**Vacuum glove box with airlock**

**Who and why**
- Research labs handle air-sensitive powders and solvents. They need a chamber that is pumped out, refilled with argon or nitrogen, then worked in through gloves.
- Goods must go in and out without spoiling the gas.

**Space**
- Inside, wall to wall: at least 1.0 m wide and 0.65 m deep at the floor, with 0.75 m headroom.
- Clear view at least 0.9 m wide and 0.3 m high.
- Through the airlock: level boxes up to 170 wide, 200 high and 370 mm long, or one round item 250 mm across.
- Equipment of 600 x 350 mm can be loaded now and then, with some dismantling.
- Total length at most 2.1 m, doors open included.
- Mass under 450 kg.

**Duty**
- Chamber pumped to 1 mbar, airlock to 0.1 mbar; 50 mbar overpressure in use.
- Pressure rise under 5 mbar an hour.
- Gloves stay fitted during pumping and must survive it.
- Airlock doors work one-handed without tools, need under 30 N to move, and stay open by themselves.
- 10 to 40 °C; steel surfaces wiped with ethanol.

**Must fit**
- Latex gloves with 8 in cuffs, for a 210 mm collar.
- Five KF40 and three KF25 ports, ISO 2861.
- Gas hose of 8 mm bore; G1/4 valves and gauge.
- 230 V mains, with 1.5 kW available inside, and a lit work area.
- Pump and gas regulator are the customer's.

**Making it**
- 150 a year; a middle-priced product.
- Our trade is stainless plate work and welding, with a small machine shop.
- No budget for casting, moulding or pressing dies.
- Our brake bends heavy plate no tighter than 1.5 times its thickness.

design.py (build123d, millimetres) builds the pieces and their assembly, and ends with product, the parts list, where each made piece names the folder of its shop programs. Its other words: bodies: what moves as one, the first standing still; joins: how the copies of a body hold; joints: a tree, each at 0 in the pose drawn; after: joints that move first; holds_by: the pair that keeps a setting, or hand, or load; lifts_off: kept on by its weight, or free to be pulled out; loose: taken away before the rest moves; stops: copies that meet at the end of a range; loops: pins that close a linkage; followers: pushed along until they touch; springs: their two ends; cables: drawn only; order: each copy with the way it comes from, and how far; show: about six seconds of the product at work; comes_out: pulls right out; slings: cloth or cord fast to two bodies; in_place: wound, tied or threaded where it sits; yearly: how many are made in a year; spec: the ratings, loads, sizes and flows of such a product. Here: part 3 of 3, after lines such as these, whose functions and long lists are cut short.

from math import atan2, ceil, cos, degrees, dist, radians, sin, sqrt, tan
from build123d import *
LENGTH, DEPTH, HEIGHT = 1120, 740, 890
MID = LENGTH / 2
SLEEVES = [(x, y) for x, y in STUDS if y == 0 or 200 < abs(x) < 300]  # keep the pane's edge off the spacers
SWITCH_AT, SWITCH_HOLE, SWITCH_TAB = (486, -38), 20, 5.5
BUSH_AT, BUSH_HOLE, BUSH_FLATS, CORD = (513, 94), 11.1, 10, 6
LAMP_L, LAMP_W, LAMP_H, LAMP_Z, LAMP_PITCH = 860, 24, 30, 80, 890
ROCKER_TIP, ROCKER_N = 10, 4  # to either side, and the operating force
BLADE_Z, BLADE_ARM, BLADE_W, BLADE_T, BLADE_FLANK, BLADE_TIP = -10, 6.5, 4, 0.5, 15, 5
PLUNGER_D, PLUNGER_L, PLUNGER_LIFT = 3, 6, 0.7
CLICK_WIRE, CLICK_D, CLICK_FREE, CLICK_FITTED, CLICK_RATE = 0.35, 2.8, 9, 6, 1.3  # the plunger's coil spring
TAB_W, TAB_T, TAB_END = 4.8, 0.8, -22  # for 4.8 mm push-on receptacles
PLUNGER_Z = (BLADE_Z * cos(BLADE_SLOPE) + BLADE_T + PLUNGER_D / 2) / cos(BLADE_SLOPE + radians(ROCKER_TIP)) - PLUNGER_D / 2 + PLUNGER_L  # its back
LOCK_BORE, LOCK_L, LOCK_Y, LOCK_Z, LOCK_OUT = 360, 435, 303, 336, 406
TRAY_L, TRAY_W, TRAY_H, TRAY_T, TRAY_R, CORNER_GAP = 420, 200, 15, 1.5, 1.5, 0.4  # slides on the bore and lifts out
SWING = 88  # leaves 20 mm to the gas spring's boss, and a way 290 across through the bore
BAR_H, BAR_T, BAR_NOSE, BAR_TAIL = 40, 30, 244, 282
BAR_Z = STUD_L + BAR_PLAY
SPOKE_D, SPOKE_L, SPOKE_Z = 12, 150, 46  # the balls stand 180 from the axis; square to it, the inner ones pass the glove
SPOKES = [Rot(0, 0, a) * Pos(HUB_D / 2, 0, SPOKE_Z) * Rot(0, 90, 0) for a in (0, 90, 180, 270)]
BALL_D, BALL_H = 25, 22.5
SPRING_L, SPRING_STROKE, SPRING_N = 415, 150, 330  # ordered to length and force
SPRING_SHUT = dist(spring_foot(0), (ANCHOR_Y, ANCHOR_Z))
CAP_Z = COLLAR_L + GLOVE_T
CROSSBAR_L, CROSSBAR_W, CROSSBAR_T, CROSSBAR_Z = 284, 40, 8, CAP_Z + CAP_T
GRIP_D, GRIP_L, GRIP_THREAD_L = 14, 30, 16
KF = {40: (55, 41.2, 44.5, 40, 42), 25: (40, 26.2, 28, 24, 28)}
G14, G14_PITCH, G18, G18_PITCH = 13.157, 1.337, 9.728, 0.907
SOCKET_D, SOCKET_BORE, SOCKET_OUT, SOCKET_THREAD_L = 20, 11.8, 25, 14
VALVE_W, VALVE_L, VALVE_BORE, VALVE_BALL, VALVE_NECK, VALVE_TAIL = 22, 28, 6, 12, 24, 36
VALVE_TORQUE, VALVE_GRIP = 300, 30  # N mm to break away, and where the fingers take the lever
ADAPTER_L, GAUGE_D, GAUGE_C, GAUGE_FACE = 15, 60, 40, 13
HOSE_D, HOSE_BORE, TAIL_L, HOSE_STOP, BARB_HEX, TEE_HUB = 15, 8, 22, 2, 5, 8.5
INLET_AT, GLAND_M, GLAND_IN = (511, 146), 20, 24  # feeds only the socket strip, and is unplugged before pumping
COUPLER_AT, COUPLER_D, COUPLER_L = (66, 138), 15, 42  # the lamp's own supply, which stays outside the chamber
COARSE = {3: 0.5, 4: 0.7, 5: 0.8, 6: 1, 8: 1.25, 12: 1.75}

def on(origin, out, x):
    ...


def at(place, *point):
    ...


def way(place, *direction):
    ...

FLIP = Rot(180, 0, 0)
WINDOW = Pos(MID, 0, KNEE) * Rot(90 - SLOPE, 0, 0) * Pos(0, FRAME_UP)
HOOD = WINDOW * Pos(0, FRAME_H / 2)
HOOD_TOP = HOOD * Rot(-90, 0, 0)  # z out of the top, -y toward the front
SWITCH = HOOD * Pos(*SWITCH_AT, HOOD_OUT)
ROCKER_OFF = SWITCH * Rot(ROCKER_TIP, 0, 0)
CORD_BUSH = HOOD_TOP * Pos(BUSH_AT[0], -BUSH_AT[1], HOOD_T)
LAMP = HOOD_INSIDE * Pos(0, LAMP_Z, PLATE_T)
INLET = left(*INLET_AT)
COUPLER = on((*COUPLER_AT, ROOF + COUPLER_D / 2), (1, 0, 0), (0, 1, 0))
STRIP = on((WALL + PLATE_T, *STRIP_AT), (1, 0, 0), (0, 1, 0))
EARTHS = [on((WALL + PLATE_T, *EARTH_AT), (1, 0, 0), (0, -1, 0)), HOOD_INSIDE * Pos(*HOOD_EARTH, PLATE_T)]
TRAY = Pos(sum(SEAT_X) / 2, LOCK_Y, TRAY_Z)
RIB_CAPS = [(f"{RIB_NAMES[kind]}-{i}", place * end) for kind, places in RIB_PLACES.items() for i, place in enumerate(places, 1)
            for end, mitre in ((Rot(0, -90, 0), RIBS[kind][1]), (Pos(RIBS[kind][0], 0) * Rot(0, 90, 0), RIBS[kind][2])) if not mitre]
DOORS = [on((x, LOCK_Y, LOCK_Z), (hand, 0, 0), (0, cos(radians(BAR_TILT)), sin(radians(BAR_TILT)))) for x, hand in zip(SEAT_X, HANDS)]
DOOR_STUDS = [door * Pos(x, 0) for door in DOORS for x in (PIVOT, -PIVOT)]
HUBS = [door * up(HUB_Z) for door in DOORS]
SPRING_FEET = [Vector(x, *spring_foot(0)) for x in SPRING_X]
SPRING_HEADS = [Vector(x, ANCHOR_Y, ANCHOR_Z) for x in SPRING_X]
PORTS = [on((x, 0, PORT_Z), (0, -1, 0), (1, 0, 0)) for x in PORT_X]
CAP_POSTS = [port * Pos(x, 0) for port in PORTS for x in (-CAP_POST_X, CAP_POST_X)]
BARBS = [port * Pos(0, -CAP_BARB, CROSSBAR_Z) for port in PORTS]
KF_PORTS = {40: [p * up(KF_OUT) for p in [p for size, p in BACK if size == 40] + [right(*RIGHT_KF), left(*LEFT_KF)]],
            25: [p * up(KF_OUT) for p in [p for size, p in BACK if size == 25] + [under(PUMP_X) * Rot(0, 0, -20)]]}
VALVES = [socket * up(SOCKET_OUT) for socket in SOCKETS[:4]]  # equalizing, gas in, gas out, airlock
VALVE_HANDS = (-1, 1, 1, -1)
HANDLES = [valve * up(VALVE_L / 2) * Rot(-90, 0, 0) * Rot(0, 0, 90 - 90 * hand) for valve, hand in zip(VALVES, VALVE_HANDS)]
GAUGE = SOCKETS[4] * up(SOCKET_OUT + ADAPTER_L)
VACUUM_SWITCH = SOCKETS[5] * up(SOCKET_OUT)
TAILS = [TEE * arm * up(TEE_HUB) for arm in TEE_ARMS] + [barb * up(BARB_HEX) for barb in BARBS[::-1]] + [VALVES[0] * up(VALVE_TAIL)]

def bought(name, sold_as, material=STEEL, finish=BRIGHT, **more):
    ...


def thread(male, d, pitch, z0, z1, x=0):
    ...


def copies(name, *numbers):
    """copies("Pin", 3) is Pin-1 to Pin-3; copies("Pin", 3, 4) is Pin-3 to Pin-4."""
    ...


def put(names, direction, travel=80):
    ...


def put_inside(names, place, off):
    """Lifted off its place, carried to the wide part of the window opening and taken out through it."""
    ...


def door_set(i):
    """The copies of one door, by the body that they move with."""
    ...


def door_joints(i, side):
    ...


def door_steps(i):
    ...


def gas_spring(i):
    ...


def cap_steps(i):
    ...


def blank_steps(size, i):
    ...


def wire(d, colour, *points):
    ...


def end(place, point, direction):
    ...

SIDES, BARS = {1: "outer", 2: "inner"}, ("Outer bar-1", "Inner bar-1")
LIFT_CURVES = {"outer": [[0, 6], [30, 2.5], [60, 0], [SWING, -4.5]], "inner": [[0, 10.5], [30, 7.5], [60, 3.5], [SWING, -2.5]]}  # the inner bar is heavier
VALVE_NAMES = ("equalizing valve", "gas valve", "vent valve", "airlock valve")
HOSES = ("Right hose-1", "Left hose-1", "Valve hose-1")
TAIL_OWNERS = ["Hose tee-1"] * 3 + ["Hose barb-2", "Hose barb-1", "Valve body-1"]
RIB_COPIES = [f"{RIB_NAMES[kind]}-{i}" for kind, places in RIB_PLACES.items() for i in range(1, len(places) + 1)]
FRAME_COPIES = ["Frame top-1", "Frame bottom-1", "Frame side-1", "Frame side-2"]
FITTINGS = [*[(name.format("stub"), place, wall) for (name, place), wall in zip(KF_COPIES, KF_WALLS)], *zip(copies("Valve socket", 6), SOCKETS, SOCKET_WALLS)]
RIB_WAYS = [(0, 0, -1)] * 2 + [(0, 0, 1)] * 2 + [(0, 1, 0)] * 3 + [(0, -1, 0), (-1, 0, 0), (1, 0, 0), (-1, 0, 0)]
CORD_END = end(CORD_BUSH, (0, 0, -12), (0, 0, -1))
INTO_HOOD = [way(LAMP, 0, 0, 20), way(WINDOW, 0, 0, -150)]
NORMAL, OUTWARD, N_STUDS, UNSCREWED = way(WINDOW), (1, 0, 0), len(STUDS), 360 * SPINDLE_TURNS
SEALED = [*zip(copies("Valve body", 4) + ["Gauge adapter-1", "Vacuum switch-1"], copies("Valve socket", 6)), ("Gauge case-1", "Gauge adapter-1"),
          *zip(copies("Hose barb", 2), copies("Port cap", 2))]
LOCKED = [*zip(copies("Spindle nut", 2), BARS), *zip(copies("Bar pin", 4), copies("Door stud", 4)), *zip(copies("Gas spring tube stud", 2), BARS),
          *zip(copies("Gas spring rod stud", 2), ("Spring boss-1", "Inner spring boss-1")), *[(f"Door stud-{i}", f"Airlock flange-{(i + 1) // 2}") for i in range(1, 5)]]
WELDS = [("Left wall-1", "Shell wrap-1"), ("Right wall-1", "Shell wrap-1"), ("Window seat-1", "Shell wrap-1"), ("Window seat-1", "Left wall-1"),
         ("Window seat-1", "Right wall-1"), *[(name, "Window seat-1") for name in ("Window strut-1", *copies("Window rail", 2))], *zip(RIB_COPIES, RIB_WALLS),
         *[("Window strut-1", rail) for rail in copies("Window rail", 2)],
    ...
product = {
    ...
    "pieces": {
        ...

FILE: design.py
        **bought("Power inlet", "vacuum-tight three-pin mains inlet M20, 250 V 10 A, potted three-core tail and earth lead, with screw cap and a cord set fused at 10 A, its two-pole contactor worked by the vacuum switch", finish="nickel", grams=60, threads=[thread(True, GLAND_M, 1.5, 0, -14)]),
        **bought("Lamp coupler", "three-pin mains cord coupler, 250 V, with a cord set fused at 3 A", finish="nickel", grams=25),
        **bought("Vacuum switch", "vacuum switch G1/4 male, 250 V contact that opens at 100 mbar below atmospheric pressure, three-pin plug", finish="nickel", grams=100, threads=[thread(True, G14, G14_PITCH, 0, -10)]),
        **bought("Wall nut", "gland locknut M20 x 1.5", threads=[thread(False, GLAND_M, 1.5, 0, 5)]),
        **bought("Socket strip", "four-way socket strip 230 V 10 A with fuse", "PC-ABS V0", "white plastic", grams=350),
        **bought("Earth lock washer", "spring lock washer M4, DIN 127 B, 4.1 x 7.6 x 0.9"), **bought("Earth terminal", "crimp ring terminal M4, 1.5 mm2", "copper", "tin")},
    "bodies": {"frame": ["Shell wrap-1"],
               **{f"{side} {body}": names for i, side in SIDES.items() for body, names in door_set(i).items()},
               **{f"cap {i}": [f"Port cap-{i}", f"Cap O-ring-{i}", f"Crossbar-{i}", f"Cap grip-{i}", f"Hose barb-{i}", f"Hose clip-{6 - i}", *copies("Cap screw", 2 * i - 1, 2 * i)] for i in (1, 2)},
               **{f"knob {i}": [f"Cap knob-{i}"] for i in range(1, 5)},
               **{name: [f"Valve handle-{i}"] for i, name in enumerate(VALVE_NAMES, 1)},
               "tray": ["Airlock tray-1"], "rocker": ["Switch rocker-1", "Switch spring-1"], "plunger": ["Switch plunger-1"], "blade": ["Switch blade-1"],
               "pointer": ["Gauge pointer-1"]},
    "joins": [*[[a, b, "weld"] for a, b in WELDS], *[[a, b, "glue"] for a, b in SEALED + LOCKED],
              *[join for i in SIDES for join in ([f"Pivot bush-{i}", door_set(i)["bar"][0], "press"], [f"Cross pin-{i}", f"Hub-{i}", "press"],
                                                 [f"Door O-ring-{i}", f"Door-{i}", "snap"], [f"Cap O-ring-{i}", f"Port cap-{i}", "snap"],
                                                 [f"Glove band clamp-{i}", f"Glove-{i}", "clamp"])],
              *[[f"KF{size} clamp jaw-{i}", f"KF{size} {part}-{i}", "clamp"] for size in KF for i in range(1, len(KF_PORTS[size]) + 1) for part in ("stub", "blank")],
              *[[HOSES[i % 3], other, "clamp"] for i, owner in enumerate(TAIL_OWNERS) for other in (owner, f"Hose clip-{i + 1}")],
              ["Hose clip-4", "Hose barb-2", "clamp"], ["Hose clip-5", "Hose barb-1", "clamp"],  # through the hose's wall
              ["Mullion pad-1", "Window seat-1", "glue"], ["Lamp coupler-1", "Shell wrap-1", "rests"],
              ["Switch body-1", "Lamp hood-1", "snap"], ["Cord bush-1", "Lamp hood-1", "snap"]],
    "joints": [*[joint for i, side in SIDES.items() for joint in door_joints(i, side)],
               *[{"name": f"knob {i}", "type": "screw", "on": "frame", "moves": f"knob {i}", "at": at(p, 0, 0, CROSSBAR_Z), "axis": way(p), "pitch": COARSE[8],
                  "range": [0, 3600], "comes_out": True} for i, p in enumerate(CAP_POSTS, 1)],
               *[{"name": f"cap {i}", "type": "slide", "on": "frame", "moves": f"cap {i}", "at": at(p, 0, 0, CAP_Z), "axis": way(p), "range": [0, 60], "loose": True,
                  "after": {f"knob {2 * i - 1}": 3600, f"knob {2 * i}": 3600}} for i, p in enumerate(PORTS, 1)],
               *[{"name": name, "type": "hinge", "on": "frame", "moves": name, "at": at(p, 0, 0, 0), "axis": way(p, 0, 0, -hand), "range": [0, 90],
                  "holds_by": [f"Ball seat-{2 * i}", f"Valve handle-{i}"]} for i, (name, p, hand) in enumerate(zip(VALVE_NAMES, HANDLES, VALVE_HANDS), 1)],
               {"name": "tray", "type": "slide", "on": "frame", "moves": "tray", "at": at(TRAY, 0, 0, 0), "axis": [1, 0, 0], "range": [-TRAY_L / 2 + 20, LOCK_L],
                "comes_out": True, "lifts_off": True, "after": {f"{side} {joint}": value for side in SIDES.values() for joint, value in (("spindle", UNSCREWED), ("lift", SWING))}},
               {"name": "switch", "type": "hinge", "on": "frame", "moves": "rocker", "at": at(SWITCH, 0, 0, 0), "axis": [-1, 0, 0], "range": [0, 2 * ROCKER_TIP],
                "holds_by": ["Switch plunger-1", "Switch blade-1"]},
               {"name": "plunger", "type": "slide", "on": "rocker", "moves": "plunger", "at": at(ROCKER_OFF, 0, 0, PLUNGER_Z), "axis": way(ROCKER_OFF), "range": [0, PLUNGER_LIFT]},
               {"name": "blade", "type": "hinge", "on": "frame", "moves": "blade", "at": at(SWITCH, 0, 0, BLADE_Z), "axis": [1, 0, 0], "range": [0, 2 * BLADE_TIP],
                "after": {"switch": 2 * ROCKER_TIP}, "holds_by": ["Switch plunger-1", "Switch blade-1"]},  # it tips once the plunger has crossed its ridge
               {"name": "pointer", "type": "hinge", "on": "frame", "moves": "pointer", "at": at(GAUGE, 0, -GAUGE_FACE, GAUGE_C), "axis": [0, 1, 0], "range": [-108, 162], "holds_by": "load"}],
    "loops": [{"between": [f"{side} spring rod", "frame"], "at": list(SPRING_HEADS[i - 1]), "axis": [1, 0, 0]} for i, side in SIDES.items()],  # ball joints
    "followers": [{"joint": "plunger", "between": ["Switch plunger-1", "Switch blade-1"], "toward": -1}],
    "stops": [stop for i, side in SIDES.items() for stop in (
        {"joint": f"{side} lift", "at": 0, "between": [door_set(i)["bar"][0], f"Bar pin-{2 * i}"]},
        {"joint": f"{side} lift", "at": SWING, "between": [f"Gas spring rod-{i}", f"Gas spring tube-{i}"]},
        {"joint": f"{side} spindle", "at": 0, "between": [f"Door-{i}", f"Airlock flange-{i}"]},
        {"joint": f"{side} spindle", "at": UNSCREWED, "between": [f"Spindle-{i}", f"Spindle nut-{i}"]})] + [
        *[{"joint": "switch", "at": angle, "between": ["Switch rocker-1", "Switch body-1"]} for angle in (0, 2 * ROCKER_TIP)],
        {"joint": "blade", "at": 0, "between": ["Switch blade-1", "Switch body-1"]},
        {"joint": "blade", "at": 2 * BLADE_TIP, "between": ["Switch blade-1", "Switch contact-1"]}],
    # The gas in the tube is the spring; the rod is rigid and guides the tube
    "springs": [{"copy": f"Gas spring rod-{i}", "from": [f"{side} bar", list(SPRING_FEET[i - 1])], "to": ["frame", list(SPRING_HEADS[i - 1])]}
                for i, side in SIDES.items()] + [
        {"copy": "Switch spring-1", "from": ["plunger", at(ROCKER_OFF, 0, 0, PLUNGER_Z)], "to": ["rocker", at(ROCKER_OFF, 0, 0, PLUNGER_Z + CLICK_FITTED)]}],
    # The limp hoses stay on the caps when these are lifted off
    "slings": [["Left hose-1", "frame", "cap 1"], ["Right hose-1", "frame", "cap 2"]],
    "cables": [wire(8, "black", end(INLET, (0, 0, -GLAND_IN), (0, 0, -1)), ([55, INLET_AT[0], 175], [0, 0, 1]), end(STRIP, (0, -26, 20), (0, 1, 0))),
               wire(2.8, "green", end(INLET, (-6, 0, -GLAND_IN), (0, 0, -1)), end(EARTHS[0], (18, 0, 2.2), (-1, 0, 0))),
               wire(CORD, "white", end(COUPLER, (0, 0, COUPLER_L), (0, 0, 1)), *[end(HOOD, (x, y, 5), (1, 0, 0)) for x, y in ((-370, 17), (-310, 8), (MID - 2, 8))],
                    end(HOOD, (MID + 6, -6, 14), (0, -1, 0.6)), end(HOOD, (MID + 5, -30, 42), (0, 0, 1)), end(HOOD, (MID + 4, 8, 72), (-0.3, 1, 0.6)),
                    end(HOOD, (538, 22, 88), (-1, 0, 0.2)),
                    end(CORD_BUSH, (0, 0, 6), (0, 0, -1)), end(CORD_BUSH, (0, 0, -12), (0, 0, -1))),
               wire(2.2, "brown", CORD_END, end(SWITCH, (0, 0, TAB_END), (0, 0, 1))),
               wire(2.2, "brown", end(SWITCH, (0, -SWITCH_TAB, TAB_END), (0, 0, -1)), end(LAMP, (LAMP_L / 2, 5, 20), (-1, 0, 0))),
               wire(2.2, "blue", CORD_END, end(LAMP, (LAMP_L / 2, -5, 20), (-1, 0, 0))),
               wire(2.2, "green", CORD_END, end(EARTHS[1], (18, 0, 2.2), (-1, 0, 0)))],
    "order": [{"group": "airlock", "steps": [  # its flanges are faced and tapped when all this is welded
                  {"put": ["Airlock flange-2"]}, put("Airlock tube-1", OUTWARD), put("Right wall-1", OUTWARD, 450), put("Wall ring-1", (0, 0, 1)), put("Wall ring-2", (0, 0, -1)),
                  put("Airlock flange-1", OUTWARD), *[put(name, way(p), 40) for name, p, wall in FITTINGS if wall == "Airlock tube-1"], put("Spring post-1", (0, 1, 0))]},
              {"put": ["Shell wrap-1"]}, put("Panel web-1", (0, 0, -1)), {"put": ["Panel web-2"], "path": [[0, 0, -50], [-LENGTH, 0, 0]]},
              put("Left wall-1", (-1, 0, 0)), put("@airlock", OUTWARD),
              {"group": "seat", "steps": [{"put": ["Window seat-1"]}, put(copies("Window rail", 2), way(WINDOW, 0, 0, -1)), put("Window strut-1", way(WINDOW, 0, 0, -1))]},
              put("@seat", NORMAL, 120),
              *[step for name, direction in zip(RIB_COPIES, RIB_WAYS) for step in (
                  put(name, direction), *[put(f"Rib cap-{i}", way(p), 20) for i, (owner, p) in enumerate(RIB_CAPS, 1) if owner == name])],
              put("Spring arm-1", OUTWARD), put("Spring boss-1", OUTWARD),
              *[put_inside([name], on(SPRING_HEADS[1], (-1, 0, 0), (0, 1, 0)), 100) for name in ("Anchor plate-1", "Inner spring boss-1")],
              put(copies("Glove collar", 2) + copies("Cap post", 4), (0, -1, 0)),
              *[put(name, way(p), 40) for name, p, wall in FITTINGS if wall != "Airlock tube-1"],
              put(copies("Window stud", N_STUDS), NORMAL), put_inside(copies("Fixing stud", 2), STRIP, 100), put_inside(["Earth stud-1"], EARTHS[0], 100),
              put(copies("Door stud", 2), OUTWARD), *[put_inside([f"Door stud-{i}"], DOOR_STUDS[i - 1], 150) for i in (3, 4)],
              *door_steps(2), put_inside(gas_spring(2), on((SPRING_HEADS[1] + SPRING_FEET[1]) / 2, (-1, 0, 0), (0, 1, 0)), 100), put_inside(["@door 2"], DOORS[1], 200),
              *[put_inside([f"Bar pin-{i}"], DOOR_STUDS[i - 1], 150) for i in (3, 4)],
              put("Airlock tray-1", OUTWARD, LOCK_L + 80), *door_steps(1), put(gas_spring(1), OUTWARD), put("@door 1", OUTWARD, 150), put(copies("Bar pin", 2), OUTWARD),
              put("Wall O-ring-1", way(INLET)), put("Power inlet-1", way(INLET)), put_inside(["Wall nut-1"], INLET * FLIP, 100),
              put_inside(["Socket strip-1"], STRIP, 100), put_inside(copies("Fixing nut", 2), STRIP, 100),
              *[put_inside([f"Earth {part}-1"], EARTHS[0], 100) for part in ("terminal", "lock washer", "nut")],
              put(["Window gasket-1", "Mullion pad-1"], NORMAL), put(copies("Stud spacer", N_STUDS), NORMAL), put(copies("Stud sleeve", len(SLEEVES)), NORMAL),
              {"group": "window frame", "steps": [{"put": FRAME_COPIES[:1]}, put(FRAME_COPIES[2:], NORMAL), put(FRAME_COPIES[1], NORMAL)]},
              put("Window pane-1", NORMAL), put("@window frame", NORMAL),
              put(copies("Washer", N_STUDS), NORMAL), put(copies("Cap nut", N_STUDS), NORMAL),
              {"group": "hood", "steps": [
                  {"put": ["Lamp hood-1"]},
                  {"put": ["Fixing stud-3", "Fixing stud-4", "Earth stud-2"], "path": INTO_HOOD},
                  put("Hood end-1", (-1, 0, 0)), put("Hood end-2", OUTWARD),
                  {"put": ["Lamp-1"], "path": INTO_HOOD}, {"put": copies("Fixing nut", 3, 4), "path": INTO_HOOD},
                  *[{"put": [f"Earth {part}-2"], "path": INTO_HOOD} for part in ("terminal", "lock washer", "nut")],
                  put([f"Switch {part}-1" for part in ("body", "rocker", "plunger", "spring", "blade", "terminal", "contact")], NORMAL),
                  put("Cord bush-1", way(CORD_BUSH))]},
              put("@hood", NORMAL), put(copies("Hood screw", 4), way(HOOD_TOP)), put("Lamp coupler-1", (0, 0, 1)),
              *[step for size in KF for i in range(1, len(KF_PORTS[size]) + 1) for step in blank_steps(size, i)],
              *[put([f"Valve body-{i}", f"Valve handle-{i}", *copies("Ball seat", 2 * i - 1, 2 * i), f"Seat disc spring-{i}"], way(p), 40) for i, p in enumerate(VALVES, 1)],
              put("Gauge adapter-1", (0, 0, 1)), put(["Gauge case-1", "Gauge dial-1", "Gauge pointer-1"], (0, 0, 1)),
              put("Vacuum switch-1", way(VACUUM_SWITCH)),
              *cap_steps(1), *cap_steps(2),
              put("Hose tee-1", (0, -1, 0)), *[put(f"Hose clip-{i}", way(p), 30) for i, p in enumerate(TAILS, 1)],
              {"put": list(HOSES), "in_place": "threaded"}],  # each end is bent to its tail and pushed on
    "show": [{"move": {"switch": 2 * ROCKER_TIP, "blade": 2 * BLADE_TIP}, "seconds": 0.3}, {"light": True, "seconds": 0.4},
             {"move": {"outer spindle": UNSCREWED, "outer swivel": -UNSCREWED}, "seconds": 0.7}, {"move": {"outer lift": SWING}, "seconds": 1},
             {"move": {"tray": 190}, "seconds": 0.5}, {"move": {"tray": 0}, "seconds": 0.5},
             {"move": {"outer lift": 0}, "seconds": 0.8}, {"move": {"outer spindle": 0, "outer swivel": 0}, "seconds": 0.6},
             {"move": {"pointer": -108}, "seconds": 0.4}, {"move": {"airlock valve": 90, "pointer": 0}, "seconds": 0.4},
             {"move": {"inner spindle": UNSCREWED, "inner swivel": -UNSCREWED}, "seconds": 0.5}, {"move": {"inner lift": SWING}, "seconds": 0.8},
             {"move": {"tray": -190}, "seconds": 0.5}],
    "spec": {
        "volts": 230, "watts": 1500,
        "mates": [["KF40 stub-1", "KF 40"], ["KF25 stub-3", "KF 25"], ["Valve socket-2", "G1/4"]],
        # Spills and ethanol wipes meet the steel; the acrylic pane is washed with soapy water only
        "wetted": ["Shell wrap-1", "Left wall-1", "Right wall-1", "Airlock tube-1", "Airlock tray-1"], "meets": ["water", "ethanol"], "range_c": [10, 40],
        "loads": [{"on": "Window pane-1", "newtons": 43000, "way": way(WINDOW, 0, 0, -1)}, {"on": "Door-1", "newtons": 10300, "way": [-1, 0, 0]},
                  {"on": "Door-2", "newtons": 11300, "way": [-1, 0, 0]},
                  {"on": "Port cap-1", "newtons": 2900, "way": [0, 1, 0]}, {"in": "Airlock tube-1", "bar": -1}, {"in": "Shell wrap-1", "bar": -1},
                  {"on": "Ball knob-2", "newtons": 150, "way": way(HUBS[0] * SPOKES[1], 0, -1, 0)}],
        "flows": [{"of": "argon", "bar": 0.07, "in": inlet, "out": at(valve, 0, 0, -SOCKET_OUT), "open": {name: 90}, "shut": {name: 0}, "bore": 5}
                  for name, valve, inlet in zip(VALVE_NAMES, VALVES, [at(BARBS[1], 0, 0, -10)] + [at(p, 0, 0, VALVE_TAIL + TAIL_L - 2) for p in VALVES[1:]])],
        "work": [{"drive": "outer lift", "by": "hand", "out": "outer spring", "travel": round(SPRING_L - SPRING_SHUT)}],

        "acts": [
            *[act for i, side in SIDES.items() for act in (
                {"act": f"unclamp the {side} door", "joint": f"{side} spindle", "from": 0, "to": UNSCREWED, "grip": f"Ball knob-{4 * i - 2}",
                 "at": at(HUBS[i - 1] * SPOKES[1], 0, 0, SPOKE_L + BALL_H - BALL_D / 2), "hold": "Shell wrap-1", "source": "worked",
                 "by": [[f"Door O-ring-{i}", f"Airlock flange-{i}"], [f"Spindle-{i}", f"Spindle nut-{i}"]], "curve": [[0, 4500], [45, 2000], [135, 300], [180, 120], [UNSCREWED, 120]]},
                {"act": f"lift the {side} door", "joint": f"{side} lift", "from": 0, "to": SWING, "grip": door_set(i)["bar"][0],
                 "at": at(DOORS[i - 1], -180, 0, BAR_Z + BAR_T / 2), "hold": "Shell wrap-1", "source": "worked",
                 "by": ["its weight", f"Gas spring tube-{i}", [f"Pivot bush-{i}", f"Bar pin-{2 * i - 1}"]], "curve": LIFT_CURVES[side]})],
            {"act": "turn a valve", "joint": "airlock valve", "from": 0, "to": 90, "grip": "Valve handle-4", "at": at(HANDLES[3], VALVE_GRIP, 0, 40),
             "hold": "Shell wrap-1", "by": ["Seat disc spring-4", *[[seat, "Valve handle-4"] for seat in copies("Ball seat", 7, 8)]],
             "curve": [[0, VALVE_TORQUE / VALVE_GRIP], [10, 7], [90, 7]], "source": "worked"},
            *[act for i, side in ((1, "left"), (2, "right")) for act in (
                {"act": f"loosen a knob of the {side} cap", "joint": f"knob {2 * i}", "from": 0, "to": 3600, "grip": f"Cap knob-{2 * i}",
                 "at": at(CAP_POSTS[2 * i - 1], 0, 0, CROSSBAR_Z + CROSSBAR_T + 11), "hold": f"Port cap-{i}", "source": "worked",
                 "by": [[f"Cap O-ring-{i}", f"Glove-{i}"], [f"Cap knob-{2 * i}", f"Cap post-{2 * i}"]], "curve": [[0, 600], [290, 20], [3600, 10]]},
                {"act": f"take the {side} cap off", "joint": f"cap {i}", "from": 0, "to": 60, "grip": f"Cap grip-{i}",
                 "at": at(PORTS[i - 1], 0, 0, CROSSBAR_Z + CROSSBAR_T + GRIP_L / 2), "hold": "Shell wrap-1", "source": "worked",
                 "by": ["its weight", "adhesion of the O-ring to the cuff"], "curve": [[0, 30], [3, 27], [60, 27]]})],
            {"act": "key press", "joint": "switch", "from": 0, "to": 2 * ROCKER_TIP, "grip": "Switch rocker-1", "at": at(SWITCH, 0, 5, 4), "hold": "Shell wrap-1",
             "by": ["Switch spring-1", ["Switch plunger-1", "Switch blade-1"]],
             "curve": [[0, ROCKER_N], [6, 3.5], [10, 0.7], [14, -1.5], [2 * ROCKER_TIP, -2]], "source": "worked"},
            {"act": "hose on barb", "mate": "8 mm gas hose", "from": 0, "to": TAIL_L, "grip": "Valve body-2", "at": at(VALVES[1], 0, 0, VALVE_TAIL + TAIL_L),
             "hold": "Shell wrap-1", "by": ["the hose stretching over the barbs"], "curve": [[0, 5], [5, 25], [TAIL_L, 50]], "source": "worked"}]},
}
